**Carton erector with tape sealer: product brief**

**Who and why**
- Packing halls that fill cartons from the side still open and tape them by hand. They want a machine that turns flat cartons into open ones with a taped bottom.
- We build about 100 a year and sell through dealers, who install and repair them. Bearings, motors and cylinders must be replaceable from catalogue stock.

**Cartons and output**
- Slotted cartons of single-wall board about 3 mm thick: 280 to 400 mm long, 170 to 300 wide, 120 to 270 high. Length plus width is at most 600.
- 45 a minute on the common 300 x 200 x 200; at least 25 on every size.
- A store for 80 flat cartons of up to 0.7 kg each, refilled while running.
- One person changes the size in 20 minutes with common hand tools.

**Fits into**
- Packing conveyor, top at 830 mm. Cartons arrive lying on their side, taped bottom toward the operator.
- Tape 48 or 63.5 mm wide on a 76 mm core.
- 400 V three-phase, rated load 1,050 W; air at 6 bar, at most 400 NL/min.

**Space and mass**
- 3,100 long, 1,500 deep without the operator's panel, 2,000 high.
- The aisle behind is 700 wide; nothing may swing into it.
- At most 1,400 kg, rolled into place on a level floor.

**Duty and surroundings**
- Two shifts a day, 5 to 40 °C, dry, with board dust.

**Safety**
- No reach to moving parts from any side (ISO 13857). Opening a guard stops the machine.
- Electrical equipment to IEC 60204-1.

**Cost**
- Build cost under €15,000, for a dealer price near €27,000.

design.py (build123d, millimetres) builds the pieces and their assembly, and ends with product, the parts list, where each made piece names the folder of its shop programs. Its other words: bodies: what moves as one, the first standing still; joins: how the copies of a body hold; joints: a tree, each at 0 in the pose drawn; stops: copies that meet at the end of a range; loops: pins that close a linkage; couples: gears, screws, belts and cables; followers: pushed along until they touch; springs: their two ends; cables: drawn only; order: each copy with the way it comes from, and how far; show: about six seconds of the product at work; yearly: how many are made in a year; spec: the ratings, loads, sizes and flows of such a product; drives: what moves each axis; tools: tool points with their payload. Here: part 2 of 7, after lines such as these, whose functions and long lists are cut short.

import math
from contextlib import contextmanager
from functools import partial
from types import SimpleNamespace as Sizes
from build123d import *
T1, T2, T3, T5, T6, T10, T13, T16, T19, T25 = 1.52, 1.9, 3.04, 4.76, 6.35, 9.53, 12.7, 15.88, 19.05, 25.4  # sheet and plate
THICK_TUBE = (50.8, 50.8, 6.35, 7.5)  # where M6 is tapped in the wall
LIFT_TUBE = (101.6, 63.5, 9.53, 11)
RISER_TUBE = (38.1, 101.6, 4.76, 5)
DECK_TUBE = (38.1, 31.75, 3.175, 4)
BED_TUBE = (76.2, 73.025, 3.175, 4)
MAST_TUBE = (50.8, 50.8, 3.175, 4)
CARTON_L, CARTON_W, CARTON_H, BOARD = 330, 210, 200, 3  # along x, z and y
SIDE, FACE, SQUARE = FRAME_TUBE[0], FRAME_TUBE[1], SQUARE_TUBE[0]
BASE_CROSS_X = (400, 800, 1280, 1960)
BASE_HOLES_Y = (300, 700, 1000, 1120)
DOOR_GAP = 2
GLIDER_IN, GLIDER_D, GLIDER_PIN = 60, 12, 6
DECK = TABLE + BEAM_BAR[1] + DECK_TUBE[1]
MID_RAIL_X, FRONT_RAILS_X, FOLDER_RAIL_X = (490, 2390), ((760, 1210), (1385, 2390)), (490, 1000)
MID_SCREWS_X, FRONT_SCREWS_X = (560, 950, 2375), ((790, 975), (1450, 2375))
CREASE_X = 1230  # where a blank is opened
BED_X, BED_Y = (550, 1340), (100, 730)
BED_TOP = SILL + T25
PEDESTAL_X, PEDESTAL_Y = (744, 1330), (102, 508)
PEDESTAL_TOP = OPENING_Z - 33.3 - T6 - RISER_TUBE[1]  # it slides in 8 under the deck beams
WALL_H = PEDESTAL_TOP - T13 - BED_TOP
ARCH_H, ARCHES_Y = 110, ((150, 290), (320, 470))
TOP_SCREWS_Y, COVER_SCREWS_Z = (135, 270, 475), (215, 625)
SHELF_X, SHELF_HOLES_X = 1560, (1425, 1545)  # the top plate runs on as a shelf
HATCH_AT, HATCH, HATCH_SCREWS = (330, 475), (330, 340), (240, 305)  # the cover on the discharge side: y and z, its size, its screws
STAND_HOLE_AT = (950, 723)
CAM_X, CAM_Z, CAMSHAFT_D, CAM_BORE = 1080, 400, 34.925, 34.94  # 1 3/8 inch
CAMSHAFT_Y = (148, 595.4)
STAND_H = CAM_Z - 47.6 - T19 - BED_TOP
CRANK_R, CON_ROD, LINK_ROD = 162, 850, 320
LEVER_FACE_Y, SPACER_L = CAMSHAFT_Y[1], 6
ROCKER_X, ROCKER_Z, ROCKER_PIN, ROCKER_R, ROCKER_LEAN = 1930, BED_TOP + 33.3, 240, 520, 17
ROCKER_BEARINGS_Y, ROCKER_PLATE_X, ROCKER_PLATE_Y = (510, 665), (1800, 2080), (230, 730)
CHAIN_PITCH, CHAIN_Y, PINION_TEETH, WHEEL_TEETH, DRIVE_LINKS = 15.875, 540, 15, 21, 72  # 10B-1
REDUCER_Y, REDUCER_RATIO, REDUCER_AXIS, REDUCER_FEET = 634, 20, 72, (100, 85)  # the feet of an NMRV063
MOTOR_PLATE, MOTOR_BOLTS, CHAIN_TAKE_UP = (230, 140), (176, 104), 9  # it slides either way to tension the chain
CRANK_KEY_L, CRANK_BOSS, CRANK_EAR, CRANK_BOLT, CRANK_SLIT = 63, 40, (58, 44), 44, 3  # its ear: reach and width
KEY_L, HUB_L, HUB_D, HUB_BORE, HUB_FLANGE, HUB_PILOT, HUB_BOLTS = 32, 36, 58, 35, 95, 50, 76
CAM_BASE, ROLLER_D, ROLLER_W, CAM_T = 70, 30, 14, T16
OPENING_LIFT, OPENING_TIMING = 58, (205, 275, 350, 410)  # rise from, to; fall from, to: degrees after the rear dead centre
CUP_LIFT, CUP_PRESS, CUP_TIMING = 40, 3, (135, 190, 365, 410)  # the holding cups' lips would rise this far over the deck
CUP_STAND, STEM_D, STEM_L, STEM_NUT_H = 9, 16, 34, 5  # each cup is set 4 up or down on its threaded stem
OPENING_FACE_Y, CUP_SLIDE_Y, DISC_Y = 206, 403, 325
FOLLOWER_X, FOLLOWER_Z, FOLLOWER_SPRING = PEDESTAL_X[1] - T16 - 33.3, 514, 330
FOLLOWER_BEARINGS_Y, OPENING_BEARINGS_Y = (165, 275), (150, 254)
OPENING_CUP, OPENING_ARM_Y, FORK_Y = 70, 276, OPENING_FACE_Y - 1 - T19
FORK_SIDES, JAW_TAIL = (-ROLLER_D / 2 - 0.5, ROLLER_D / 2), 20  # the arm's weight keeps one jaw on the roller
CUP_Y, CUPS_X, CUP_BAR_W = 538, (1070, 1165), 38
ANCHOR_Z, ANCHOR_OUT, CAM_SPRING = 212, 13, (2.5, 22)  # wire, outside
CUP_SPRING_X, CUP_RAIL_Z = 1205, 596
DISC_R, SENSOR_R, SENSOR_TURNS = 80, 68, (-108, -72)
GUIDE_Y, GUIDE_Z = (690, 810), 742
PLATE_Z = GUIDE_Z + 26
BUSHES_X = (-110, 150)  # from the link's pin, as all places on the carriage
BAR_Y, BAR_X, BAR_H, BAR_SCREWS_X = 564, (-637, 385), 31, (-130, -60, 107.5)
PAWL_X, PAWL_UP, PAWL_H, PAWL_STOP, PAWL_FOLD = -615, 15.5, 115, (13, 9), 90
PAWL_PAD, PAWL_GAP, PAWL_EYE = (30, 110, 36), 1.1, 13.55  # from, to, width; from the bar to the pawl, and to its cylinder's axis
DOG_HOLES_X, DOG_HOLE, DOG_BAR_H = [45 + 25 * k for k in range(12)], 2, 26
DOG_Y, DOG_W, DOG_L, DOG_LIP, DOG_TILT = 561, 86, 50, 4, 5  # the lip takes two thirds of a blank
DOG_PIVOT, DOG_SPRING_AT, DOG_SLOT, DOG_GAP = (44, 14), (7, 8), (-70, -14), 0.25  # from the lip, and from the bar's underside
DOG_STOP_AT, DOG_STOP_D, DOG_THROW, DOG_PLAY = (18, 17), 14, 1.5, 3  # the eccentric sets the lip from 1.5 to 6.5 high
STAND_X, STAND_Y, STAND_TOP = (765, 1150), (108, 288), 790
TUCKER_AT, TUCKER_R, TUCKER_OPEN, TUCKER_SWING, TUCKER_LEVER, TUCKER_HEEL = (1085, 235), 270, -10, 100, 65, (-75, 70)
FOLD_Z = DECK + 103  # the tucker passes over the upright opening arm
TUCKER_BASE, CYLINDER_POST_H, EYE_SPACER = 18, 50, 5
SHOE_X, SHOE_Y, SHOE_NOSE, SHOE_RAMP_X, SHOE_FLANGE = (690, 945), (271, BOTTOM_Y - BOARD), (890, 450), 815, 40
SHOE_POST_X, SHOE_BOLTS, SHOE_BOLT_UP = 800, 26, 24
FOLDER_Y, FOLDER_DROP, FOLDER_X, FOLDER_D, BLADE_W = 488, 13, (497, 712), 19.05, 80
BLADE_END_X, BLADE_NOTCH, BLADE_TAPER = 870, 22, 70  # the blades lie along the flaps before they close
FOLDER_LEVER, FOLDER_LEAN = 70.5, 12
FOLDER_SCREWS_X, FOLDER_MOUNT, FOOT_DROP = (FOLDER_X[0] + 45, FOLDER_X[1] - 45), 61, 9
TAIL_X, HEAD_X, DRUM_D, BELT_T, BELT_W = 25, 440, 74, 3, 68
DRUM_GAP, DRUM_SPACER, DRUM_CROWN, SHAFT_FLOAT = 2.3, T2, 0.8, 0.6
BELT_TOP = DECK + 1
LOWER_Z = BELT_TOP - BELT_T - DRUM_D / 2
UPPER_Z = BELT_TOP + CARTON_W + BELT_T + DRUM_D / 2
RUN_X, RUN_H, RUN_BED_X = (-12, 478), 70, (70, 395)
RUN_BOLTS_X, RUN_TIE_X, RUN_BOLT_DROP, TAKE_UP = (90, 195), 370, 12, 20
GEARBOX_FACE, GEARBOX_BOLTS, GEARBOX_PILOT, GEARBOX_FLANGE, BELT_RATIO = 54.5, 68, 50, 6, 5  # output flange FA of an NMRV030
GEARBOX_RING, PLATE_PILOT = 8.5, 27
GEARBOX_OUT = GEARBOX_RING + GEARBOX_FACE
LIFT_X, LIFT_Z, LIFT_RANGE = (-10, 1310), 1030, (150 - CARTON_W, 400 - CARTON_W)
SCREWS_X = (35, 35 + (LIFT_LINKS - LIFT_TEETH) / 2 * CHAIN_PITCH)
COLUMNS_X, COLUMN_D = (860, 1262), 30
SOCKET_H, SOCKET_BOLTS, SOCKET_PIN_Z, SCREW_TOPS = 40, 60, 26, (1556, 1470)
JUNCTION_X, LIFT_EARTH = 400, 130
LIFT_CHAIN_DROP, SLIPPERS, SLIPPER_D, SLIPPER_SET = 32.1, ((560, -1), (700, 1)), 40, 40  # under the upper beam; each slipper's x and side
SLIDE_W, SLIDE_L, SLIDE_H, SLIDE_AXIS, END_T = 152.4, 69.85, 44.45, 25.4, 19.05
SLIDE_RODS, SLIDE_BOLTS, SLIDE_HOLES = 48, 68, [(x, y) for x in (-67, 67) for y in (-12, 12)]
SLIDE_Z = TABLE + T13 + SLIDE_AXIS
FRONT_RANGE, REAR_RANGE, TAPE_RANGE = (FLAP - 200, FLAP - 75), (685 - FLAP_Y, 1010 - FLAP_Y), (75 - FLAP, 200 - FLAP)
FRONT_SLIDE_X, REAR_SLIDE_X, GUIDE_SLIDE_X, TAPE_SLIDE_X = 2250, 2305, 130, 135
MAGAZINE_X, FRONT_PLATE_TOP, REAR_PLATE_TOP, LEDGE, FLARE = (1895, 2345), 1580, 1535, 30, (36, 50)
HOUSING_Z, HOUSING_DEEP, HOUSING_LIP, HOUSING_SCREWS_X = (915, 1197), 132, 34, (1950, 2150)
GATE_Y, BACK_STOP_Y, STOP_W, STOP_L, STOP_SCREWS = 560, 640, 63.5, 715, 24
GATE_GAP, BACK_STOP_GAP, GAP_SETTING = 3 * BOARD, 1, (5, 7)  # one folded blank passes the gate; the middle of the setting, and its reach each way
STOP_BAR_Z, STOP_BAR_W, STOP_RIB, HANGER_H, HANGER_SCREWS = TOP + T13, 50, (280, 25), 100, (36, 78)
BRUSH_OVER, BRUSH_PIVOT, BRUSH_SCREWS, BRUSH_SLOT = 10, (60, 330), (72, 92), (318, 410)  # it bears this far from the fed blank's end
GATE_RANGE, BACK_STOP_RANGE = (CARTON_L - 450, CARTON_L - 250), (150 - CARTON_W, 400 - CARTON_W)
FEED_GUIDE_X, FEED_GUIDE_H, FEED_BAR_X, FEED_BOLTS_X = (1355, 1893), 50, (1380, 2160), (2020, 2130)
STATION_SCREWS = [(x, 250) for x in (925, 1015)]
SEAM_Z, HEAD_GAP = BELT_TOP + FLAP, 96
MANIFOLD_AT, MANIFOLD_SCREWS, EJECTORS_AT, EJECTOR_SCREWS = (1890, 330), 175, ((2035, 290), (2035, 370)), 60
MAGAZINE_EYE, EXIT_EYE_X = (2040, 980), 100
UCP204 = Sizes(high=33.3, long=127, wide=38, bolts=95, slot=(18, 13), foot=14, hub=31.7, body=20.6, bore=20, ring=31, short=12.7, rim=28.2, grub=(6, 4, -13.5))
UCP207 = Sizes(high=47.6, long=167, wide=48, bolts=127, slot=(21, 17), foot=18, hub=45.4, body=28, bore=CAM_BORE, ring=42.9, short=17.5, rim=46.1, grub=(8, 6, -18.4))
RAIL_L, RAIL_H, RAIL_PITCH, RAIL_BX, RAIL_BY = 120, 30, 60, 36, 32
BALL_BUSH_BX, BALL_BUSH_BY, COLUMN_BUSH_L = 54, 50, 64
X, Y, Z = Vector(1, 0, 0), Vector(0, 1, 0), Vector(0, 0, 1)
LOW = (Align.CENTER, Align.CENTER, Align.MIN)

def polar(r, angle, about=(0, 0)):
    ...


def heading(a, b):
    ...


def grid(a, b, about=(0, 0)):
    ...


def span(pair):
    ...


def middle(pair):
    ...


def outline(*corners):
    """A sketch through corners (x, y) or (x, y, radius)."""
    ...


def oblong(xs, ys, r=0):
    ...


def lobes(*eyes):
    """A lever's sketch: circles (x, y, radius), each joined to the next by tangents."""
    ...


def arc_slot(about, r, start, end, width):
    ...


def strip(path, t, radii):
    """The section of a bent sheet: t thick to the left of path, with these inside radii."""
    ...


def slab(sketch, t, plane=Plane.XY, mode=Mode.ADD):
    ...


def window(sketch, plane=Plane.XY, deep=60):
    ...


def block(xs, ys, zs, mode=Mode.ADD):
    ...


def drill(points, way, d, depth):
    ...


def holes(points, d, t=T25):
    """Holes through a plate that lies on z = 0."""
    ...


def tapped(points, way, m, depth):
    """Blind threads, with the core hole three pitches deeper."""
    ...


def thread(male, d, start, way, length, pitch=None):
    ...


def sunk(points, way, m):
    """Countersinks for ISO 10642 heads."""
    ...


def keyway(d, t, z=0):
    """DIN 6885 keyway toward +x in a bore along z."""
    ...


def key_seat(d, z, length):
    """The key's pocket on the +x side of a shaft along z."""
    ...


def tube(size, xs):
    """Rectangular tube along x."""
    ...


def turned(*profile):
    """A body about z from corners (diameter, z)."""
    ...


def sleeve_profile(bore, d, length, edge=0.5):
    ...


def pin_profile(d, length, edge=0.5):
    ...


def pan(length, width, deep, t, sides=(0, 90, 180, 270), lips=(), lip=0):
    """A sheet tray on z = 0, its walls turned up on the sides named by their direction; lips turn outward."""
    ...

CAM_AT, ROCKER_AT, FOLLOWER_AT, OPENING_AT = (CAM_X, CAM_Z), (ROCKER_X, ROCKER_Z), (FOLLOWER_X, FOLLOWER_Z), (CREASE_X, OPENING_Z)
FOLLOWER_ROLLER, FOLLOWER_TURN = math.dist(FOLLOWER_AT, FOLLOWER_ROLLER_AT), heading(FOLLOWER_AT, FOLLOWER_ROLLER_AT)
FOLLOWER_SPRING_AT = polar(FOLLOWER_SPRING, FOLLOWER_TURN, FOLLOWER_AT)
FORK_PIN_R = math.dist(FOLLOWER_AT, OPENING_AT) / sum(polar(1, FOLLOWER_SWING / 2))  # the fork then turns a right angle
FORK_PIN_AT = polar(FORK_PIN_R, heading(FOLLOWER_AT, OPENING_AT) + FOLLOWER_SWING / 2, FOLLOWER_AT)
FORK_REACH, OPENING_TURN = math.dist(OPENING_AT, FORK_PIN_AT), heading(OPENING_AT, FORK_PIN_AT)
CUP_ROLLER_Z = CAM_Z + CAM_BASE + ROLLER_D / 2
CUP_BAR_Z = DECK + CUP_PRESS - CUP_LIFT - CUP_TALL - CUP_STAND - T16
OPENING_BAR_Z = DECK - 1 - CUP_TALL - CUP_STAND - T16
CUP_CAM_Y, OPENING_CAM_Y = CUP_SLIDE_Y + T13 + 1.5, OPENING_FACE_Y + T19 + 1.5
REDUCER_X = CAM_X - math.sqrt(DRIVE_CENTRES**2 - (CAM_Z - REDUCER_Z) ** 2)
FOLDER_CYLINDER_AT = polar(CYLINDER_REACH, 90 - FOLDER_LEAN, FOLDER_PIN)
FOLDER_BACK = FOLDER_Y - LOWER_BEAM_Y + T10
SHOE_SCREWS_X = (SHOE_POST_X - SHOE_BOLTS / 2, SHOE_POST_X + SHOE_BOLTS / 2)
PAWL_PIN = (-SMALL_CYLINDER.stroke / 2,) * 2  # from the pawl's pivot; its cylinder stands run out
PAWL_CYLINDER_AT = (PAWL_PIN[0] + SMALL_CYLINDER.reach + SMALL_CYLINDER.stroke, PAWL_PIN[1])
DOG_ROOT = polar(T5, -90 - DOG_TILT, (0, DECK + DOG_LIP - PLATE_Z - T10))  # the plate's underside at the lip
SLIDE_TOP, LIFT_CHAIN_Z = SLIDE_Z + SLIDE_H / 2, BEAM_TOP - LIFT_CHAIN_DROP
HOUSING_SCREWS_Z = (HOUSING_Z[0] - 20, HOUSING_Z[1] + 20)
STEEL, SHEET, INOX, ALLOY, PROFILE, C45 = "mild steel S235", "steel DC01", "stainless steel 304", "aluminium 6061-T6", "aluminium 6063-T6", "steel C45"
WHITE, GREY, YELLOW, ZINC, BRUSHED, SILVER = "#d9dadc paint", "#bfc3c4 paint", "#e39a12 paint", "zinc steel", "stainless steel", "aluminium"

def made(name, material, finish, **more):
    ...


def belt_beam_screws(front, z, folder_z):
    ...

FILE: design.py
GLIDER_PROFILE = [(0, -8), (GLIDER_D - 1, -8), (GLIDER_D, -7.5), (GLIDER_D, -DOOR_GAP), (18, -DOOR_GAP), (18, 0), (GLIDER_PIN + 0.08, 0), (GLIDER_PIN + 0.08, 6.5), (GLIDER_PIN - 0.9, 7), (0, 7)]


@made("Glider", "acetal (POM)", "black plastic")
def make_glider():
    with BuildPart() as glider:
        turned(*GLIDER_PROFILE)
    return glider.part


# ---- drive bed and pedestal
BED_BOLTS = [(x, y) for x in BASE_CROSS_X[1:3] for y in BASE_HOLES_Y[:2]]
TOP_SCREWS = [(x, y) for x in (PEDESTAL_X[0] + T16 / 2, PEDESTAL_X[1] - T16 / 2) for y in TOP_SCREWS_Y]
RAIL_SCREWS_Z = (CUP_RAIL_Z - RAIL_PITCH / 2, CUP_RAIL_Z + RAIL_PITCH / 2)


@made("Drive bed", STEEL, "#7d8082 paint")
def make_drive_bed():
    with BuildPart() as bed:
        slab(oblong(BED_X, BED_Y, 10), T25)
        holes(BED_BOLTS, 11)
        holes(grid(*MOTOR_BOLTS, (REDUCER_X, REDUCER_Y)), 10)
    return bed.part


@made("Motor plate", STEEL, "#7d8082 paint")
def make_motor_plate():
    with BuildPart() as plate:
        slab(oblong(*[(-a / 2, a / 2) for a in MOTOR_PLATE], 8), T13)
        holes(grid(*REDUCER_FEET), 8)
        for x, y in grid(*MOTOR_BOLTS):
            window(lobes((x - CHAIN_TAKE_UP, y, 5.5), (x + CHAIN_TAKE_UP, y, 5.5)))
    return plate.part


def pedestal_wall(bearings):
    with BuildPart() as wall:
        slab(oblong(PEDESTAL_Y, (0, WALL_H)), T16)
        for arch in ARCHES_Y:
            window(oblong(arch, (-20, ARCH_H), 10))
        if bearings:
            holes([(y, FOLLOWER_Z - BED_TOP + s * UCP204.bolts / 2) for y in FOLLOWER_BEARINGS_Y for s in (-1, 1)], 10)
        else:
            mid = (HATCH_AT[0], HATCH_AT[1] - BED_TOP)
            window(oblong(*[(c - a / 2 + 20, c + a / 2 - 20) for c, a in zip(mid, HATCH_SCREWS)], 15))  # to reach the cams' screws
            holes(grid(*HATCH_SCREWS, mid), 6)
        tapped([(y, WALL_H, T16 / 2) for y in TOP_SCREWS_Y], -Y, 8, 16)
        tapped([(PEDESTAL_Y[0], z - BED_TOP, T16 / 2) for z in COVER_SCREWS_Z], X, 6, 12)
    return wall.part


@made("Pedestal wall", STEEL, GREY)
def make_pedestal_wall():
    return pedestal_wall(False)


@made("Bearing wall", STEEL, GREY)
def make_bearing_wall():
    return pedestal_wall(True)


@made("Pedestal top", STEEL, GREY)
def make_pedestal_top():
    (x0, x1), (y0, y1) = PEDESTAL_X, PEDESTAL_Y
    with BuildPart() as top:
        slab(outline((x0, y0), (SHELF_X, y0, 5), (SHELF_X, 200, 5), (x1, 200, 10), (x1, y1), (x0, y1)), T13)
        window(oblong((CREASE_X - 58, CREASE_X + 76), (OPENING_FACE_Y - 21, OPENING_FACE_Y + T19 + 8), 5))  # bell crank
        window(oblong((CAM_X - 36, CAM_X + 36), (CUP_SLIDE_Y - 5, y1 + 20), 8))  # cup slide
        holes(TOP_SCREWS, 9)
        sunk([(*p, T13) for p in TOP_SCREWS], -Z, 8)
        tapped([(x, y0, T13 / 2) for x in SHELF_HOLES_X], Y, 6, 12)
    return top.part


@made("Pedestal cover", SHEET, GREY)
def make_pedestal_cover():
    with BuildPart() as cover:
        slab(oblong(PEDESTAL_X, (BED_TOP + 1, PEDESTAL_TOP - T13), 3), T2)
        holes([(x, z) for x in (PEDESTAL_X[0] + T16 / 2, PEDESTAL_X[1] - T16 / 2) for z in COVER_SCREWS_Z], 6.6)
    return cover.part


@made("Pedestal hatch", SHEET, GREY)
def make_pedestal_hatch():
    with BuildPart() as hatch:
        slab(oblong(*[(-a / 2, a / 2) for a in HATCH], 3), T2)
        holes(grid(*HATCH_SCREWS), 6.6)
    return hatch.part


@made("Bearing stand", STEEL, "#7d8082 paint")
def make_bearing_stand():
    with BuildPart() as stand:
        slab(outline((-90, 0), (90, 0), (42, STAND_H), (-42, STAND_H)), T19)
    return stand.part


@made("Bearing seat", STEEL, "#7d8082 paint")
def make_bearing_seat():
    with BuildPart() as seat:
        slab(oblong((-86, 86), (-25, 25), 5), T19)
        holes([(-UCP207.bolts / 2, 0), (UCP207.bolts / 2, 0)], 12)
    return seat.part


@made("Anchor lug", STEEL, "#7d8082 paint")
def make_anchor_lug():
    with BuildPart() as lug:
        slab(outline((-18, 0), (18, 0), (18, ANCHOR_Z - BED_TOP + 14, 8), (-18, ANCHOR_Z - BED_TOP + 14, 8)), T13)
        holes([(0, ANCHOR_Z - BED_TOP)], 6)
    return lug.part


@made("Sensor stand", STEEL, "#7d8082 paint")
def make_sensor_stand():
    high = CAM_Z - BED_TOP
    with BuildPart() as stand:
        slab(outline((-38, 0), (38, 0), (38, high - 51, 8), (-38, high - 51, 8)), T6)
        holes([polar(SENSOR_R, a, (0, high)) for a in SENSOR_TURNS], 12.3)
    return stand.part


@made("Rail bracket", STEEL, GREY)
def make_rail_bracket():
    with BuildPart() as bracket:
        slab(outline((-25, -65, 5), (25, -65, 5), (60, PEDESTAL_TOP - T13 - CUP_RAIL_Z), (-60, PEDESTAL_TOP - T13 - CUP_RAIL_Z)), T13)
        holes([(0, z - CUP_RAIL_Z) for z in RAIL_SCREWS_Z], 5)
    return bracket.part


@made("Riser", STEEL, GREY)
def make_riser():
    with BuildPart() as riser:
        tube(RISER_TUBE, (-66, 66))
        drill([(s * UCP204.bolts / 2, 0, RISER_TUBE[1] / 2) for s in (-1, 1)], -Z, 11, 8)
    return riser.part


@made("Riser shim", STEEL, ZINC)
def make_riser_shim():  # its gauge brings the opening shaft level with the deck
    with BuildPart() as shim:
        slab(oblong((-UCP204.long / 2, UCP204.long / 2), (-UCP204.wide / 2, UCP204.wide / 2), 4), T6)
        holes([(s * UCP204.bolts / 2, 0) for s in (-1, 1)], 11)
    return shim.part


@made("Nut bar", STEEL, ZINC)
def make_nut_bar():  # takes a pillow block's bolts inside a riser
    with BuildPart() as bar:
        slab(oblong((-63, 63), (-13, 13), 3), T13)
        holes([(s * UCP204.bolts / 2, 0) for s in (-1, 1)], 10)
    return bar.part


@made("Tucker stand", STEEL, GREY)
def make_tucker_stand():
    (y0, y1), high = STAND_Y, STAND_TOP - PEDESTAL_TOP
    with BuildPart() as stand:
        slab(strip([(y1, -high), (y1, 0), (y0, 0), (y0, -high)], T6, (8, 8)), span(STAND_X), Plane.YZ.offset(STAND_X[0]))
        drill([(*p, 0) for p in STATION_SCREWS], -Z, 8, T10)
        drill([(STAND_HOLE_AT[0], y0, STAND_HOLE_AT[1] - STAND_TOP)], Y, 16, T10)
    return stand.part


@made("Rocker plate", STEEL, "#7d8082 paint")
def make_rocker_plate():
    with BuildPart() as plate:
        slab(oblong(ROCKER_PLATE_X, ROCKER_PLATE_Y, 10), T25)
        holes([(BASE_CROSS_X[3], y) for y in BASE_HOLES_Y[:2]], 11)
        holes([(ROCKER_X + s * UCP204.bolts / 2, y) for y in ROCKER_BEARINGS_Y for s in (-1, 1)], 10)
        holes([(MANIFOLD_AT[0], MANIFOLD_AT[1] + s * MANIFOLD_SCREWS / 2) for s in (-1, 1)] + [(x + s * EJECTOR_SCREWS / 2, y) for x, y in EJECTORS_AT for s in (-1, 1)], 5)
    return plate.part


GUARD_BOLTS = [p for p in grid(*REDUCER_FEET) if p[1] < 0]  # in the reducer's upper flange


@made("Chain guard", SHEET, YELLOW)
def make_chain_guard():
    with BuildPart() as guard:
        slab(strip([(40, T2), (CHAIN_Y - REDUCER_Y - 24, T2), (CHAIN_Y - REDUCER_Y - 24, -85)], T2, (T2,)), 148, Plane.YZ.offset(-82))
        holes(GUARD_BOLTS, 9)
    return guard.part


# ---- camshaft, cams and levers
def shaft_key(y, length):
    """A key's middle along the camshaft, and its length."""
    return (y - CAMSHAFT_Y[0], length)


HUBS_Y = (OPENING_CAM_Y + CAM_T, DISC_Y + T3, CUP_CAM_Y + CAM_T)
CAMSHAFT_KEYS = [shaft_key(y + 12, KEY_L) for y in HUBS_Y] + [shaft_key(LEVER_FACE_Y - 2.5 - CRANK_KEY_L / 2, CRANK_KEY_L)]
OPENING_SHAFT_Y = (OPENING_BEARINGS_Y[0] - 24, OPENING_ARM_Y + T19)
OPENING_KEYS = [(y + T19 / 2 - OPENING_SHAFT_Y[0] - 0.5, 16) for y in (FORK_Y, OPENING_ARM_Y)]
SHAFT_D = 19.99  # h6, for the pillow blocks


@made("Camshaft", C45, "steel")
def make_camshaft():  # 1 3/8 inch ground bar, h7
    with BuildPart() as shaft:
        Cylinder(CAMSHAFT_D / 2, span(CAMSHAFT_Y), align=LOW)
        for z, length in CAMSHAFT_KEYS:
            key_seat(CAMSHAFT_D, z, length)
    return shaft.part


OPENING_SHAFT_PROFILE = pin_profile(SHAFT_D, span(OPENING_SHAFT_Y), 1)
LEVER_SHAFT_PROFILE = pin_profile(SHAFT_D, span(ROCKER_BEARINGS_Y) + 44, 1)


@made("Opening shaft", C45, "steel")
def make_opening_shaft():
    with BuildPart() as shaft:
        turned(*OPENING_SHAFT_PROFILE)
        for z, length in OPENING_KEYS:
            key_seat(20, z, length)
    return shaft.part


@made("Lever shaft", C45, "steel")
def make_lever_shaft():
    with BuildPart() as shaft:
        turned(*LEVER_SHAFT_PROFILE)
    return shaft.part


HUB_PROFILE = [(HUB_BORE + 1, -12), (HUB_PILOT - 1.05, -12), (HUB_PILOT - 0.05, -11.5), (HUB_PILOT - 0.05, 0), (HUB_FLANGE, 0), (HUB_FLANGE, 12), (HUB_D, 12), (HUB_D, HUB_L - 1), (HUB_D - 2, HUB_L), (HUB_BORE + 1, HUB_L), (HUB_BORE, HUB_L - 0.5), (HUB_BORE, -11.5)]
CAM_SLOTS, CAM_SLOT = (45, 135, 225, 315), (9, 15)  # width, degrees each way
HUB_SCREWS = [polar(HUB_BOLTS / 2, a) for a in CAM_SLOTS]


@made("Cam hub", C45, "blackened steel")
def make_cam_hub():
    with BuildPart() as hub:
        turned(*HUB_PROFILE)
        keyway(HUB_BORE, HUB_L + 12, -12)
        holes(HUB_SCREWS, 8, 12)
        drill([(-HUB_D / 2, 0, 25)], X, 8, 16)
    return hub.part


def cam_point(angle, lift, timing, stock):
    """The cam's edge under the roller, angle degrees after the rear dead centre; rise and fall are harmonic."""
    def centre(a):
        up, held, down, rest = timing
        b = (a - up) % 360 + up
        share = min((b - up) / (held - up), 1) if b < down else max((rest - b) / (rest - down), 0)
        return polar(CAM_BASE + ROLLER_D / 2 + lift * (1 - math.cos(math.pi * share)) / 2, a)
    return polar(ROLLER_D / 2 - stock, heading(centre(angle - 0.01), centre(angle + 0.01)) + 90, centre(angle))


def cam_outline(lift, timing, stock=0):
    up, held, down, rest = timing
    marks = [up + (held - up) * k / 8 for k in range(9)] + [down + (rest - down) * k / 8 for k in range(9)] + [up + 360]
    with BuildSketch() as track:
        with BuildLine():
            for a, b in zip(marks, marks[1:]):
                ThreePointArc(*[cam_point(c, lift, timing, stock) for c in (a, (a + b) / 2, b)])
        make_face()
    return track.sketch


def cam(lift, timing):
    with BuildPart() as plate:
        slab(cam_outline(lift, timing), CAM_T)
        holes([(0, 0)], HUB_PILOT)
        for a in CAM_SLOTS:
            window(arc_slot((0, 0), HUB_BOLTS / 2, a - CAM_SLOT[1], a + CAM_SLOT[1], CAM_SLOT[0]))  # to set its phase
    return plate.part


@made("Opening cam", "alloy steel 42CrMo4", "blackened steel")
def make_opening_cam():
    return cam(OPENING_LIFT, OPENING_TIMING)


@made("Cup cam", "alloy steel 42CrMo4", "blackened steel")
def make_cup_cam():
    return cam(CUP_LIFT, CUP_TIMING)


@made("Timing disc", STEEL, ZINC)
def make_timing_disc():
    with BuildPart() as disc:
        Cylinder(DISC_R, T3, align=LOW)
        window(outline(*[polar(r, a) for r, a in ((SENSOR_R - 9, -20), (2 * DISC_R, -20), (2 * DISC_R, 20), (SENSOR_R - 9, 20))]))
        holes([(0, 0)], HUB_PILOT + 0.3)
        holes(HUB_SCREWS, 9)
    return disc.part


def shaft_eye(bore, boss, t, screw, keyed=True):
    """A lever's bore, with its set screw opposite the key."""
    holes([(0, 0)], bore)
    drill([(-boss - 2, 0, t / 2)], X, screw, boss - bore / 2 + 5)
    if keyed:
        keyway(bore, t)


def crank_outline():
    reach, wide = CRANK_EAR
    with BuildSketch() as shape:
        add(lobes((0, 0, CRANK_BOSS), (CRANK_R, 0, 25)))
        add(oblong((-reach, 0), (-wide / 2, wide / 2), 4))  # a pinch bolt closes this ear on the shaft, for the torque reverses
        Circle(CAM_BORE / 2, mode=Mode.SUBTRACT)
    return shape.sketch


@made("Crank", C45, YELLOW)
def make_crank():
    reach, wide = CRANK_EAR
    with BuildPart() as crank:
        slab(crank_outline(), T25)
        keyway(CAM_BORE, T25)
        drill([(-CRANK_BOLT, wide / 2, T25 / 2)], -Y, 10, wide + 1)
        drill([(-CRANK_BOLT, wide / 2, T25 / 2)], -Y, 11, wide / 2)
        window(oblong((-reach - 1, 0), (-CRANK_SLIT / 2, CRANK_SLIT / 2)))
        holes([(CRANK_R, 0)], 12)
    return crank.part


@made("Rocker", STEEL, YELLOW)
def make_rocker():
    with BuildPart() as rocker:
        slab(lobes((0, 0, 28), (ROCKER_PIN, 0, 32), (ROCKER_R, 0, 19)), T19)
        shaft_eye(20, 28, T19, 8, keyed=False)
        holes([(ROCKER_PIN, 0), (ROCKER_R, 0)], 12)
    return rocker.part


@made("Bell crank", STEEL, YELLOW)
def make_bell_crank():
    pin = polar(FORK_PIN_R, heading(FOLLOWER_AT, FORK_PIN_AT) - FOLLOWER_TURN)
    with BuildPart() as crank:
        slab(lobes((FOLLOWER_SPRING, 0, 14), (0, 0, 25), (*pin, 16)), T19)
        shaft_eye(20, 25, T19, 8, keyed=False)
        holes([(FOLLOWER_ROLLER, 0), pin], 12)  # H7, for the shanks of KR30 followers
        holes([(FOLLOWER_SPRING, 0)], 6)
    return crank.part


@made("Fork hub", STEEL, YELLOW)
def make_fork_hub():
    with BuildPart() as hub:
        slab(oblong((-25, 19), FORK_SIDES, 2), T19)
        shaft_eye(20, 25, T19, 8)
    return hub.part


@made("Fork jaw", "wear steel 450 HB", YELLOW)
def make_fork_jaw():  # the bell crank's roller runs between two of these
    with BuildPart() as jaw:
        slab(oblong((-JAW_TAIL, FORK_REACH + 14), (0, T19), 2), T10)
    return jaw.part


@made("Opening arm", STEEL, YELLOW)
def make_opening_arm():
    tip = Vector(OPENING_CUP, OPENING_BAR_Z + T16 / 2 - DECK).rotate(Axis.Z, -OPENING_TURN)  # its key lies in line with the fork's
    with BuildPart() as arm:
        slab(lobes((0, 0, 25), (tip.X, tip.Y, 22)), T19)
        shaft_eye(20, 25, T19, 8)
    return arm.part


@made("Opening bar", STEEL, YELLOW)
def make_opening_bar():
    reach = CUP_Y - OPENING_SHAFT_Y[1]
    with BuildPart() as bar:
        slab(outline((-16, -reach), (16, -reach), (16, 18, 10), (-16, 18, 10)), T16)
        holes([(0, 0)], STEM_D + 0.5)
    return bar.part


@made("Cup slide", STEEL, YELLOW)
def make_cup_slide():
    ear = (CUP_SPRING_X - CAM_X, FOLLOWER_SPRING_AT[1] - CUP_ROLLER_Z)
    with BuildPart() as slide:
        slab(oblong((-28, 28), (-18, CUP_BAR_Z - CUP_ROLLER_Z)), T13)
        slab(lobes((10, 10, 16), (*ear, 13)), T13)
        holes([(0, 0)], 12)  # H7, for the shank of a KR30 follower
        holes([ear], 6)
        holes(grid(RAIL_BY, RAIL_BX, (0, CUP_RAIL_Z - CUP_LIFT / 2 - CUP_ROLLER_Z)), 5.5)
    return slide.part


@made("Cup bar", STEEL, YELLOW)
def make_cup_bar():
    y0, y1, (a, b) = CUP_Y - CUP_BAR_W / 2, CUP_Y + CUP_BAR_W / 2, CUPS_X
    with BuildPart() as bar:
        slab(outline((CAM_X - 30, CUP_SLIDE_Y - 8), (CAM_X + 30, CUP_SLIDE_Y - 8), (CAM_X + 30, y0, 20), (b + 20, y0, 8), (b + 20, y1, 8), (CAM_X - 30, y1, 8)), T16)
        holes([(x, CUP_Y) for x in CUPS_X], STEM_D + 0.5)
    return bar.part


ROD_HEX, ROD_INSET = 19.05, 40  # across flats; from a rod end's ball to the bar


def tie_rod(centres):
    with BuildPart() as bar:
        with BuildSketch(Plane.XY.offset(ROD_INSET)):
            RegularPolygon(ROD_HEX / 2, 6, major_radius=False)
        extrude(amount=centres - 2 * ROD_INSET)
        tapped([(0, 0, ROD_INSET)], Z, 12, 22)  # both ends right-handed
        tapped([(0, 0, centres - ROD_INSET)], -Z, 12, 22)
    return bar.part


@made("Connecting rod", C45, ZINC)
def make_connecting_rod():
    return tie_rod(CON_ROD)


@made("Carriage rod", C45, ZINC)
def make_carriage_rod():
    return tie_rod(LINK_ROD)


PIN_SPACER_PROFILE, EYE_SPACER_PROFILE = sleeve_profile(12.2, 17, SPACER_L, 0.3), sleeve_profile(10.2, 14.2, EYE_SPACER, 0.3)
PAWL_SLEEVE_PROFILE = sleeve_profile(6.2, 12, PAWL_EYE - 6.1, 0.3)


@made("Pin spacer", INOX, BRUSHED)
def make_pin_spacer():
    with BuildPart() as spacer:
        turned(*PIN_SPACER_PROFILE)
    return spacer.part


@made("Eye spacer", INOX, BRUSHED)
def make_eye_spacer():
    with BuildPart() as spacer:
        turned(*EYE_SPACER_PROFILE)
    return spacer.part


@made("Pawl sleeve", INOX, BRUSHED)
def make_pawl_sleeve():  # holds the pawl's cylinder off the bar
    with BuildPart() as sleeve:
        turned(*PAWL_SLEEVE_PROFILE)
    return sleeve.part


# ---- carriage
BUSH_SCREWS = [p for x in BUSHES_X for y in GUIDE_Y for p in grid(BALL_BUSH_BY, BALL_BUSH_BX, (x, y))]


@made("Carriage plate", STEEL, YELLOW)
def make_carriage_plate():
    with BuildPart() as plate:
        slab(oblong((BUSHES_X[0] - 40, BUSHES_X[1] + 38), (BAR_Y - 4, GUIDE_Y[1] + 42), 8), T10)
        window(oblong((BUSHES_X[0] + 50, BUSHES_X[1] - 50), (GUIDE_Y[0] - 15, GUIDE_Y[1] + 10), 20))
        holes(BUSH_SCREWS + [(x, BAR_Y + T19 / 2) for x in BAR_SCREWS_X], 9)
    return plate.part


@made("Carriage lug", STEEL, YELLOW)
def make_carriage_lug():
    with BuildPart() as lug:
        slab(outline((-40, PLATE_Z - GUIDE_Z), (-16, -18, 12), (16, -18, 12), (40, PLATE_Z - GUIDE_Z)), T19)
        holes([(0, 0)], 12)
    return lug.part


@made("Pusher bar", STEEL, YELLOW)
def make_pusher_bar():
    pivot, stop, anchor = [(PAWL_X + x, PAWL_UP + y) for x, y in ((0, 0), PAWL_STOP, PAWL_CYLINDER_AT)]
    step_x = DOG_HOLES_X[0] - 20  # it is lower where the dog ducks
    with BuildPart() as bar:
        slab(outline((BAR_X[0], -12, 8), (anchor[0] + 20, -12, 10), (anchor[0] + 50, 0, 20), (BAR_X[1], 0), (BAR_X[1], DOG_BAR_H), (step_x, DOG_BAR_H, 20), (step_x - 20, BAR_H, 20), (BAR_X[0], BAR_H, 8)), T19)
        holes([pivot] + [(x, DOG_BAR_H / 2) for x in DOG_HOLES_X], 8)
        holes([stop], 6)
        holes([anchor], 5)
        tapped([(x, 0, T19 / 2) for x in BAR_SCREWS_X], Y, 8, 16)
    return bar.part


@made("Pusher pawl", STEEL, YELLOW)
def make_pusher_pawl():  # its cylinder lays it down for the return
    with BuildPart() as pawl:
        slab(outline((-10, 0), (10, 0), (10, 45, 30), (2, PAWL_H, 4), (-10, PAWL_H, 4)), T6)
        slab(lobes((0, 0, 12), (*PAWL_PIN, 8)), T6)
        holes([(0, 0)], 12)
        holes([PAWL_PIN], 6)
    return pawl.part


@made("Pawl pad", SHEET, YELLOW)
def make_pawl_pad():  # spreads the push over the carton's end
    start, end, wide = PAWL_PAD
    with BuildPart() as pad:
        slab(oblong((start, end), (-wide / 2, wide / 2), 6), T2)
    return pad.part


DOG_STOP_L = DOG_GAP + T6 + 0.3
DOG_ECCENTRIC_PROFILE = [(0, 0), (DOG_STOP_D - 1, 0), (DOG_STOP_D, 0.5), (DOG_STOP_D, DOG_STOP_L), (22, DOG_STOP_L), (22, DOG_STOP_L + 2), (21, DOG_STOP_L + 2.5), (0, DOG_STOP_L + 2.5)]
DOG_SETTER_AT = (DOG_STOP_AT[0] + DOG_THROW, DOG_STOP_AT[1])


@made("Feed dog", INOX, BRUSHED)
def make_feed_dog():  # a wide lip, that ducks under the stack on the return
    with BuildPart() as dog:
        slab(oblong((0, DOG_L), (-DOG_W / 2, DOG_W / 2), 3), T5)
    return dog.part


@made("Dog lever", INOX, BRUSHED)
def make_dog_lever():
    nose, tail = (polar(s, -DOG_TILT, DOG_ROOT) for s in (3, DOG_L - 2))
    x, y = DOG_STOP_AT[0], DOG_STOP_AT[1] + DOG_PLAY / 2
    with BuildPart() as lever:
        slab(outline(nose, (nose[0], 7, 5), (DOG_L + 5, 2, 10), (DOG_L + 5, 22, 6), tail), T6)
        window(lobes(*[(x + s * DOG_THROW, y, (DOG_STOP_D + DOG_PLAY) / 2) for s in (-1, 1)]))  # its sides stop on the eccentric
        holes([DOG_PIVOT], 10)
    return lever.part


@made("Dog carrier", STEEL, ZINC)
def make_dog_carrier():
    with BuildPart() as carrier:
        slab(oblong((DOG_SLOT[0] - 12, DOG_L + 5), (1, DOG_BAR_H), 3), T13)
        window(lobes(*[(x, DOG_BAR_H / 2, 4.5) for x in DOG_SLOT]))  # set to the blank's length
        holes([DOG_PIVOT, DOG_SETTER_AT], 6)
        drill([(DOG_SPRING_AT[0], DOG_BAR_H, T13 / 2)], -Y, 8.5, DOG_BAR_H - DOG_SPRING_AT[1])
    return carrier.part


@made("Dog eccentric", C45, "blackened steel")
def make_dog_eccentric():
    with BuildPart() as eccentric:
        turned(*DOG_ECCENTRIC_PROFILE)
        holes([(DOG_THROW, 0)], 6.6)
    return eccentric.part


def deck_rail(xs, screws):
    h = DECK_TUBE[1]
    with BuildPart() as rail:
        tube(DECK_TUBE, xs)
        drill([(x, 0, h / 2) for x in screws], -Z, 11.5, 6)  # the screw's head goes in here
        drill([(x, 0, -h / 2) for x in screws], Z, 6.6, 6)
    return rail.part


@made("Middle deck rail", INOX, BRUSHED)
def make_middle_deck_rail():
    return deck_rail(MID_RAIL_X, MID_SCREWS_X)


@made("Opening deck rail", INOX, BRUSHED)
def make_opening_deck_rail():
    return deck_rail(FRONT_RAILS_X[0], FRONT_SCREWS_X[0])


@made("Magazine deck rail", INOX, BRUSHED)
def make_magazine_deck_rail():
    return deck_rail(FRONT_RAILS_X[1], FRONT_SCREWS_X[1])


@made("Folder deck rail", INOX, BRUSHED)
def make_folder_deck_rail():  # carries the carton's body while its flaps are folded
    return deck_rail(FOLDER_RAIL_X, FRONT_SCREWS_X[0])


# ---- tucker, shoe and folders
TUCKER_HUB_L = FOLD_Z + 12 - STAND_TOP - TUCKER_BASE
TUCKER_POST_L = TUCKER_BASE + TUCKER_HUB_L + 0.3
TUCKER_POST_PROFILE = [(0, 0), (31, 0), (31, TUCKER_BASE), (19.97, TUCKER_BASE), (19.97, TUCKER_POST_L - 1), (18, TUCKER_POST_L), (0, TUCKER_POST_L)]
TUCKER_HUB_PROFILE = sleeve_profile(23, 37, TUCKER_HUB_L)
CYLINDER_POST_PROFILE, CYLINDER_BOSS_PROFILE = pin_profile(22, CYLINDER_POST_H), sleeve_profile(6, 22, 2.5 + T13 + EYE_SPACER + 7 - 8.1)


@made("Tucker post", STEEL, GREY)
def make_tucker_post():
    with BuildPart() as post:
        turned(*TUCKER_POST_PROFILE)
        tapped([(0, 0, TUCKER_POST_L)], -Z, 8, 16)
    return post.part


@made("Tucker hub", INOX, BRUSHED)
def make_tucker_hub():
    with BuildPart() as hub:
        turned(*TUCKER_HUB_PROFILE)
    return hub.part


@made("Tucker arm", INOX, BRUSHED)
def make_tucker_arm():
    with BuildPart() as arm:
        slab(lobes((0, 0, 28), (TUCKER_R - 14, 0, 12)), T6)
        slab(lobes(*[(TUCKER_R - 10, y, 10) for y in TUCKER_HEEL]), T6)  # the heel keeps the flap shut until the shoe has it
        holes([(0, 0)], 37.2)
    return arm.part


@made("Tucker lever", INOX, BRUSHED)
def make_tucker_lever():
    with BuildPart() as lever:
        slab(lobes((0, 0, 29), (TUCKER_LEVER, 0, 15)), T13)
        holes([(0, 0)], 37.2)
        holes([(TUCKER_LEVER, 0)], 10)
    return lever.part


@made("Cylinder post", STEEL, GREY)
def make_cylinder_post():
    with BuildPart() as post:
        turned(*CYLINDER_POST_PROFILE)
        tapped([(0, 0, CYLINDER_POST_H)], -Z, 6, 14)
    return post.part


SHOE_BOLT_Z = SEAM_Z - T2 / 2 + SHOE_BOLT_UP


@made("Shoe post", STEEL, GREY)
def make_shoe_post():
    low, high = (SHOE_BOLT_Z + r - STAND_TOP for r in TAPE_RANGE)
    with BuildPart() as post:
        slab(outline((-27, 0), (27, 0), (27, high + 15, 5), (-27, high + 15, 5)), T10)
        for x in SHOE_SCREWS_X:  # the shoe is set on the seam
            window(lobes((x - SHOE_POST_X, low, 4.5), (x - SHOE_POST_X, high, 4.5)))
    return post.part


@made("Flap shoe", INOX, BRUSHED)
def make_flap_shoe():  # its edge ploughs the minor flaps shut, and the major flaps close over and under it
    (x0, x1), (y0, y1), root = SHOE_X, SHOE_Y, SHOE_Y[0] + 3 * T2
    with BuildPart() as shoe:
        slab(strip([(y0, SHOE_FLANGE), (y0, 0), (root, 0)], T2, (T2,)), x1 - x0, Plane.YZ.offset(x0))
        slab(outline((x0, root), (x1, root), (x1, y0 + 24, 8), (SHOE_NOSE[0] - 20, y0 + 24, 12), (*SHOE_NOSE, 25), (SHOE_RAMP_X, y1, 60), (x0, y1, 8)), T2)
        window(lobes(*[(x - r, SHOE_BOLT_UP, 4.5) for x, r in zip(SHOE_SCREWS_X, GATE_RANGE[::-1])]), Plane.XZ.offset(-y0), T3)  # set to the carton's length
    return shoe.part


FOLDER_SHAFT_L = span(FOLDER_X) - 2.4
FOLDER_SHAFT_PROFILE = pin_profile(FOLDER_D, FOLDER_SHAFT_L)


@made("Folder shaft", INOX, BRUSHED)
def make_folder_shaft():
    with BuildPart() as shaft:
        turned(*FOLDER_SHAFT_PROFILE)
        tapped([(0, 0, 0)], Z, 8, 16)
        tapped([(0, 0, FOLDER_SHAFT_L)], -Z, 8, 16)
    return shaft.part


@made("Folder blade", INOX, BRUSHED)
def make_folder_blade():
    root, tip = FOLDER_SHAFT_L - 22, BLADE_END_X - FOLDER_X[0]
    with BuildPart() as blade:
        slab(outline((0, -6), (root, -6), (root, BLADE_NOTCH, 6), (tip, BLADE_NOTCH, 6), (tip - BLADE_TAPER, BLADE_W, 25), (0, BLADE_W, 10)), T3)
    return blade.part


@made("Folder lever", INOX, BRUSHED)
def make_folder_lever():
    with BuildPart() as lever:
        slab(lobes((8, 0, 11), (FOLDER_LEVER, 0, 14)), T13)
        holes([(0, 0)], FOLDER_D + 0.2)
        holes([(FOLDER_LEVER, 0)], 10)
    return lever.part


def cheek(mast):
    low = FOLDER_MOUNT - FOLDER_DROP
    with BuildPart() as plate:
        slab(lobes((0, 0, 12), (-12, low + 6, 14)), T10)
        slab(oblong((FOLDER_BACK, -12), (low - 6, low + 20)), T10)
        if mast:
            slab(lobes((-12, low + 6, 14), (45, low + 55, 18), (*FOLDER_CYLINDER_AT, 18)), T10)
        holes([(0, 0)], 12)
    return plate.part


@made("Folder cheek", STEEL, YELLOW)
def make_folder_cheek():
    return cheek(False)


@made("Folder mast", STEEL, GREY)
def make_folder_mast():
    return cheek(True)


@made("Folder foot", STEEL, YELLOW)
def make_folder_foot():
    half = span(FOLDER_X) / 2 + T10 + 4
    with BuildPart() as foot:
        slab(oblong((-half, half), (-20 - FOOT_DROP, 9), 3), T10)
        holes([(x - middle(FOLDER_X), 0) for x in FOLDER_SCREWS_X], 9)
    return foot.part


@made("Cylinder boss", STEEL, GREY)
def make_cylinder_boss():
    with BuildPart() as boss:
        turned(*CYLINDER_BOSS_PROFILE)
    return boss.part


# ---- belt runs
GEARBOX_SCREWS = [polar(GEARBOX_BOLTS / 2, a, (HEAD_X, 0)) for a in (45, 135, 225, 315)]
RUN_GAP, DRUM_L, SEAT = BED_TUBE[0], BED_TUBE[0] - 2 * DRUM_GAP, (31.98, 9)  # N7 seat of a 6002 bearing

def run_plate(front):
    """z = 0 is the rear face."""
    inner, way = (0, Z) if front else (T13, -Z)
    with BuildPart() as plate:
        slab(oblong(RUN_X, (-RUN_H / 2, RUN_H / 2), 8), T13)
        window(oblong((RUN_X[0] - 10, TAIL_X + TAKE_UP), (-7.6, 7.6), 3.5))  # take-up
        holes([(HEAD_X, 0)], PLATE_PILOT)
        drill([(HEAD_X, 0, inner)], way, *SEAT)
        holes([(x, -RUN_BOLT_DROP) for x in RUN_BOLTS_X], 9)
        holes([(GUIDE_SLIDE_X, SLIDE_Z - LOWER_Z)], 14)
        holes([(RUN_TIE_X, 0)], 9 if front else 8)
        if front:
            holes(GEARBOX_SCREWS, 6)
    return plate.part


@made("Front run plate", ALLOY, SILVER)
def make_front_run_plate():
    return run_plate(True)


@made("Rear run plate", ALLOY, SILVER)
def make_rear_run_plate():
    return run_plate(False)


GEARBOX_RING_PROFILE = [(17, -3), (PLATE_PILOT - 1.04, -3), (PLATE_PILOT - 0.04, -2.5), (PLATE_PILOT - 0.04, 0), (80, 0), (80, GEARBOX_RING), (GEARBOX_PILOT - 0.04, GEARBOX_RING),
                        (GEARBOX_PILOT - 0.04, GEARBOX_RING + 2.5), (GEARBOX_PILOT - 1.04, GEARBOX_RING + 3), (17, GEARBOX_RING + 3), (16, GEARBOX_RING + 2.5), (16, -2.5)]


@made("Gearbox ring", ALLOY, SILVER)
def make_gearbox_ring():  # centres the gearbox on the bearing's seat
    with BuildPart() as spigot:
        turned(*GEARBOX_RING_PROFILE)
        holes([(x - HEAD_X, y) for x, y in GEARBOX_SCREWS], 6.6)
    return spigot.part


@made("Belt bed", PROFILE, SILVER)
def make_belt_bed():
    with BuildPart() as bed:
        tube(BED_TUBE, RUN_BED_X)
        drill([(x, -RUN_GAP / 2, -RUN_BOLT_DROP) for x in RUN_BOLTS_X] + [(RUN_TIE_X, -RUN_GAP / 2, 0)], Y, 9, RUN_GAP + 1)
        drill([(GUIDE_SLIDE_X, -RUN_GAP / 2, SLIDE_Z - LOWER_Z)], Y, 14, RUN_GAP + 1)
    return bed.part


DRUM_RIM = [(DRUM_D - DRUM_CROWN - 1, 0), (DRUM_D - DRUM_CROWN, 0.5), (DRUM_D, 20), (DRUM_D, DRUM_L - 20), (DRUM_D - DRUM_CROWN, DRUM_L - 0.5), (DRUM_D - DRUM_CROWN - 1, DRUM_L)]  # crowned, to keep the belt central
HEAD_DRUM_PROFILE = [(21, 0), *DRUM_RIM, (21, DRUM_L), (20, DRUM_L - 0.5), (20, 0.5)]
TAIL_DRUM_PROFILE = [(33, 0), *DRUM_RIM, (33, DRUM_L), (SEAT[0], DRUM_L - 0.5), (SEAT[0], DRUM_L - SEAT[1]), (27, DRUM_L - SEAT[1]), (27, SEAT[1]), SEAT, (SEAT[0], 0.5)]
TAIL_SHOULDER = DRUM_GAP + SEAT[1]
STUB_END = RUN_GAP + T13 + GEARBOX_OUT + 30
HEAD_SHAFT_PROFILE = [(0, -9), (14, -9), (15, -8.5), (15, 0), (19, 0), (20.06, 1), (20.06, RUN_GAP - SHAFT_FLOAT), (15, RUN_GAP - SHAFT_FLOAT), (15, RUN_GAP + 10), (13.98, RUN_GAP + 10.5), (13.98, STUB_END - 0.5), (13, STUB_END), (0, STUB_END)]
STUB_KEY = (STUB_END - 15, 50)  # runs out at the end
TAIL_AXLE_PROFILE = [(0, -T13), (14, -T13), (14.99, 0.5 - T13), (14.99, TAIL_SHOULDER), (19, TAIL_SHOULDER), (19, RUN_GAP - TAIL_SHOULDER), (14.99, RUN_GAP - TAIL_SHOULDER), (14.99, RUN_GAP + T13 - 0.5), (14, RUN_GAP + T13), (0, RUN_GAP + T13)]


@made("Head drum", ALLOY, SILVER)
def make_head_drum():
    with BuildPart() as drum:
        turned(*HEAD_DRUM_PROFILE)
    return drum.part


@made("Tail drum", ALLOY, SILVER)
def make_tail_drum():
    with BuildPart() as drum:
        turned(*TAIL_DRUM_PROFILE)
    return drum.part


@made("Drum spacer", INOX, BRUSHED)
def make_drum_spacer():  # keeps the tail drum off the plates
    with BuildPart() as spacer:
        Cylinder(10, DRUM_SPACER, align=LOW)
        holes([(0, 0)], 15.3)
    return spacer.part


@made("Head shaft", C45, "steel")
def make_head_shaft():
    with BuildPart() as shaft:
        turned(*HEAD_SHAFT_PROFILE)
        key_seat(14, *STUB_KEY)
    return shaft.part


@made("Tail axle", C45, "steel")
def make_tail_axle():
    with BuildPart() as axle:
        turned(*TAIL_AXLE_PROFILE)
        drill([(-8, 0, z) for z in (-T13 / 2, RUN_GAP + T13 / 2)], X, 6, 17)  # take-up screws
    return axle.part


# ---- lift
SOCKET_SCREWS = [polar(SOCKET_BOLTS / 2, a) for a in (45, 135, 225, 315)]
SOCKET_PROFILE = [(21, 0), (75, 0), (75, 8), (44, 8), (44, SOCKET_H - 1), (42, SOCKET_H), (21, SOCKET_H), (20, SOCKET_H - 0.5), (20, 0.5)]


@made("Lift beam", STEEL, WHITE, threads=[thread(False, 12, (EXIT_EYE_X, 0, LIFT_TUBE[1] / 2), -Z, LIFT_TUBE[2], 1)])
def make_lift_beam():
    w, h = LIFT_TUBE[:2]
    with BuildPart() as beam:
        tube(LIFT_TUBE, (LIFT_X[0] + T3, LIFT_X[1]))
        drill(belt_beam_screws(-w / 2, UPPER_Z - LIFT_Z - h / 2, BELT_TOP + CARTON_W + 2 + FOLDER_MOUNT - FOOT_DROP - LIFT_Z - h / 2), Y, 8, T13)
        drill([(x + u, v, h / 2) for x in SCREWS_X + COLUMNS_X for u, v in SOCKET_SCREWS] + [(JUNCTION_X + x, 0, h / 2) for x in (-52, 52, LIFT_EARTH)], -Z, 6, T13)
        drill([(EXIT_EYE_X, 0, h / 2)], -Z, 12, T13)  # the exit eye looks down through the beam
        drill([(EXIT_EYE_X, 0, -h / 2)], Z, 16, T13)
    return beam.part


@made("Lift beam cap", STEEL, WHITE)
def make_lift_beam_cap():
    with BuildPart() as cap:
        with BuildSketch():
            RectangleRounded(*LIFT_TUBE[:2], LIFT_TUBE[3])
        extrude(amount=T3)
    return cap.part


@made("Column socket", STEEL, ZINC)
def make_column_socket():
    with BuildPart() as socket:
        turned(*SOCKET_PROFILE)
        holes(SOCKET_SCREWS, 6.6, 8)
        drill([(0, -22, SOCKET_PIN_Z)], Y, 6, 45)
    return socket.part


THRUST_RING_PROFILE = sleeve_profile(35.3, 52, 12)


@made("Thrust ring", "acetal (POM)", "white plastic")
def make_thrust_ring():  # its drag under the second nut keeps the height set
    with BuildPart() as thrust:
        turned(*THRUST_RING_PROFILE)
    return thrust.part


SLIPPER_H = LIFT_CHAIN_DROP + 8.3 - T6
SLIPPER_PROFILE = [(10, -4), (63, -4), (64, -3.5), (64, 0), (SLIPPER_D, 0), (SLIPPER_D, SLIPPER_H - 0.5), (SLIPPER_D - 1, SLIPPER_H), (10, SLIPPER_H), (9, SLIPPER_H - 0.5), (9, -3.5)]


@made("Chain slipper", "acetal (POM)", "white plastic")
def make_chain_slipper():  # pushes a strand outward, and carries it on its flange
    with BuildPart() as slipper:
        turned(*SLIPPER_PROFILE)
    return slipper.part


# ---- setting slides
@made("Slide end", ALLOY, SILVER)
def make_slide_end():
    with BuildPart() as end:
        block((-SLIDE_W / 2, SLIDE_W / 2), (-END_T / 2, END_T / 2), (-SLIDE_AXIS, SLIDE_H - SLIDE_AXIS))
        drill([(0, -END_T / 2, 0)], Y, 14, END_T + 1)
        drill([(s * SLIDE_RODS, -END_T / 2, 0) for s in (-1, 1)], Y, 9, END_T + 1)
        drill([(s * SLIDE_BOLTS, 0, -SLIDE_AXIS) for s in (-1, 1)], Z, 9, SLIDE_H + 1)
    return end.part


@made("Slide block", ALLOY, SILVER)
def make_slide_block():
    with BuildPart() as slider:
        Box(SLIDE_W, SLIDE_L, SLIDE_H)
        drill([(0, -SLIDE_L / 2, 0)], Y, 25, SLIDE_L + 1)
        drill([(s * SLIDE_RODS, -SLIDE_L / 2, 0) for s in (-1, 1)], Y, 23, SLIDE_L + 1)
        tapped([(*p, SLIDE_H / 2) for p in SLIDE_HOLES], -Z, 6, 16)
        drill([(0, 0, -SLIDE_H / 2)], Z, 6, 13)  # locks the nut
    return slider.part


# ---- magazine and side guide
MAST_Z = SLIDE_TOP + T13


@made("Mast foot", INOX, BRUSHED)
def make_mast_foot():
    with BuildPart() as foot:
        slab(oblong((-SLIDE_W / 2, SLIDE_W / 2), (-33, 33), 5), T13)
        holes(SLIDE_HOLES, 6.6)
    return foot.part


@made("Magazine mast", INOX, BRUSHED)
def make_magazine_mast():
    with BuildPart() as mast:
        tube(MAST_TUBE, (0, REAR_PLATE_TOP - FLARE[1] - 20 - MAST_Z))
    return mast.part


@made("Magazine rib", INOX, BRUSHED)
def make_magazine_rib():
    with BuildPart() as rib:
        tube(THICK_TUBE, (MAGAZINE_X[0] + 5, FRONT_SLIDE_X - SQUARE / 2))
        drill([(x, -SQUARE / 2, 0) for x in HOUSING_SCREWS_X], Y, 6, 8)
        drill([(x, 0, -SQUARE / 2) for x in FEED_BOLTS_X], Z, 8, SQUARE + 1)
    return rib.part


def magazine_plate(top, eye):
    """The blanks lie on the +y side."""
    with BuildPart() as plate:
        slab(strip([(LEDGE, 0), (0, 0), (0, top - DECK - FLARE[1]), (-FLARE[0], top - DECK)], T2, (T2, T2)), span(MAGAZINE_X), Plane.YZ.offset(-span(MAGAZINE_X) / 2))
        if eye:
            drill([(MAGAZINE_EYE[0] - middle(MAGAZINE_X), 0, MAGAZINE_EYE[1] - DECK)], -Y, 12.3, T3)
    return plate.part


@made("Front magazine plate", INOX, "#8e9091 steel")
def make_front_magazine_plate():
    return magazine_plate(FRONT_PLATE_TOP, True)


@made("Rear magazine plate", INOX, "#8e9091 steel")
def make_rear_magazine_plate():
    return magazine_plate(REAR_PLATE_TOP, False)


@made("Eye pad", INOX, BRUSHED, threads=[thread(False, 12, (0, 0, 0), Z, T10, 1)])
def make_eye_pad():  # holds the eye behind the face that the blanks slide down
    with BuildPart() as pad:
        slab(oblong((-14, 14), (-14, 14), 4), T10)
        holes([(0, 0)], 12)
    return pad.part


@made("Magazine housing", SHEET, GREY)
def make_magazine_housing():
    with BuildPart() as housing:
        pan(span(MAGAZINE_X), span(HOUSING_Z), HOUSING_DEEP, T2, lips=(90, 270), lip=HOUSING_LIP)
        drill([(x - middle(MAGAZINE_X), z - middle(HOUSING_Z), HOUSING_DEEP) for x in HOUSING_SCREWS_X for z in HOUSING_SCREWS_Z], -Z, 6.6, T3)
    return housing.part


POST_SCREWS = [STOP_BAR_Z + z - DECK - GAP_SETTING[0] for z in HANGER_SCREWS]


@made("Stop post", INOX, BRUSHED)
def make_stop_post():  # the gate and the back stop
    with BuildPart() as post:
        slab(oblong((0, STOP_L), (-STOP_W / 2, STOP_W / 2), 3), T16)
        holes([(x, 0) for x in POST_SCREWS], 8)
    return post.part


@made("Stop hanger", INOX, BRUSHED)
def make_stop_hanger():
    with BuildPart() as hanger:
        slab(outline((0, -STOP_BAR_W / 2), (HANGER_H, -STOP_BAR_W / 2, 4), (HANGER_H, STOP_BAR_W / 2, 4), (0, STOP_BAR_W / 2)), T6)
        for x in HANGER_SCREWS:  # to set the gap under the post
            window(lobes((x - GAP_SETTING[1], 0, 4.5), (x + GAP_SETTING[1], 0, 4.5)))
    return hanger.part


@made("Stop rib", INOX, BRUSHED)
def make_stop_rib():
    long, high = STOP_RIB
    with BuildPart() as rib:
        slab(outline((0, 0), (long, 0), (long, high, 8), (70, high, 30), (8, HANGER_H - 14, 4), (0, HANGER_H - 14)), T6)
    return rib.part


@made("Brush lug", INOX, BRUSHED)
def make_brush_lug():
    reach = BRUSH_PIVOT[0]
    with BuildPart() as lug:
        slab(outline((-18, -18, 10), (reach, -18), (reach, 18), (-18, 18, 10)), T13)
        holes([(0, 0)], 8)
    return lug.part
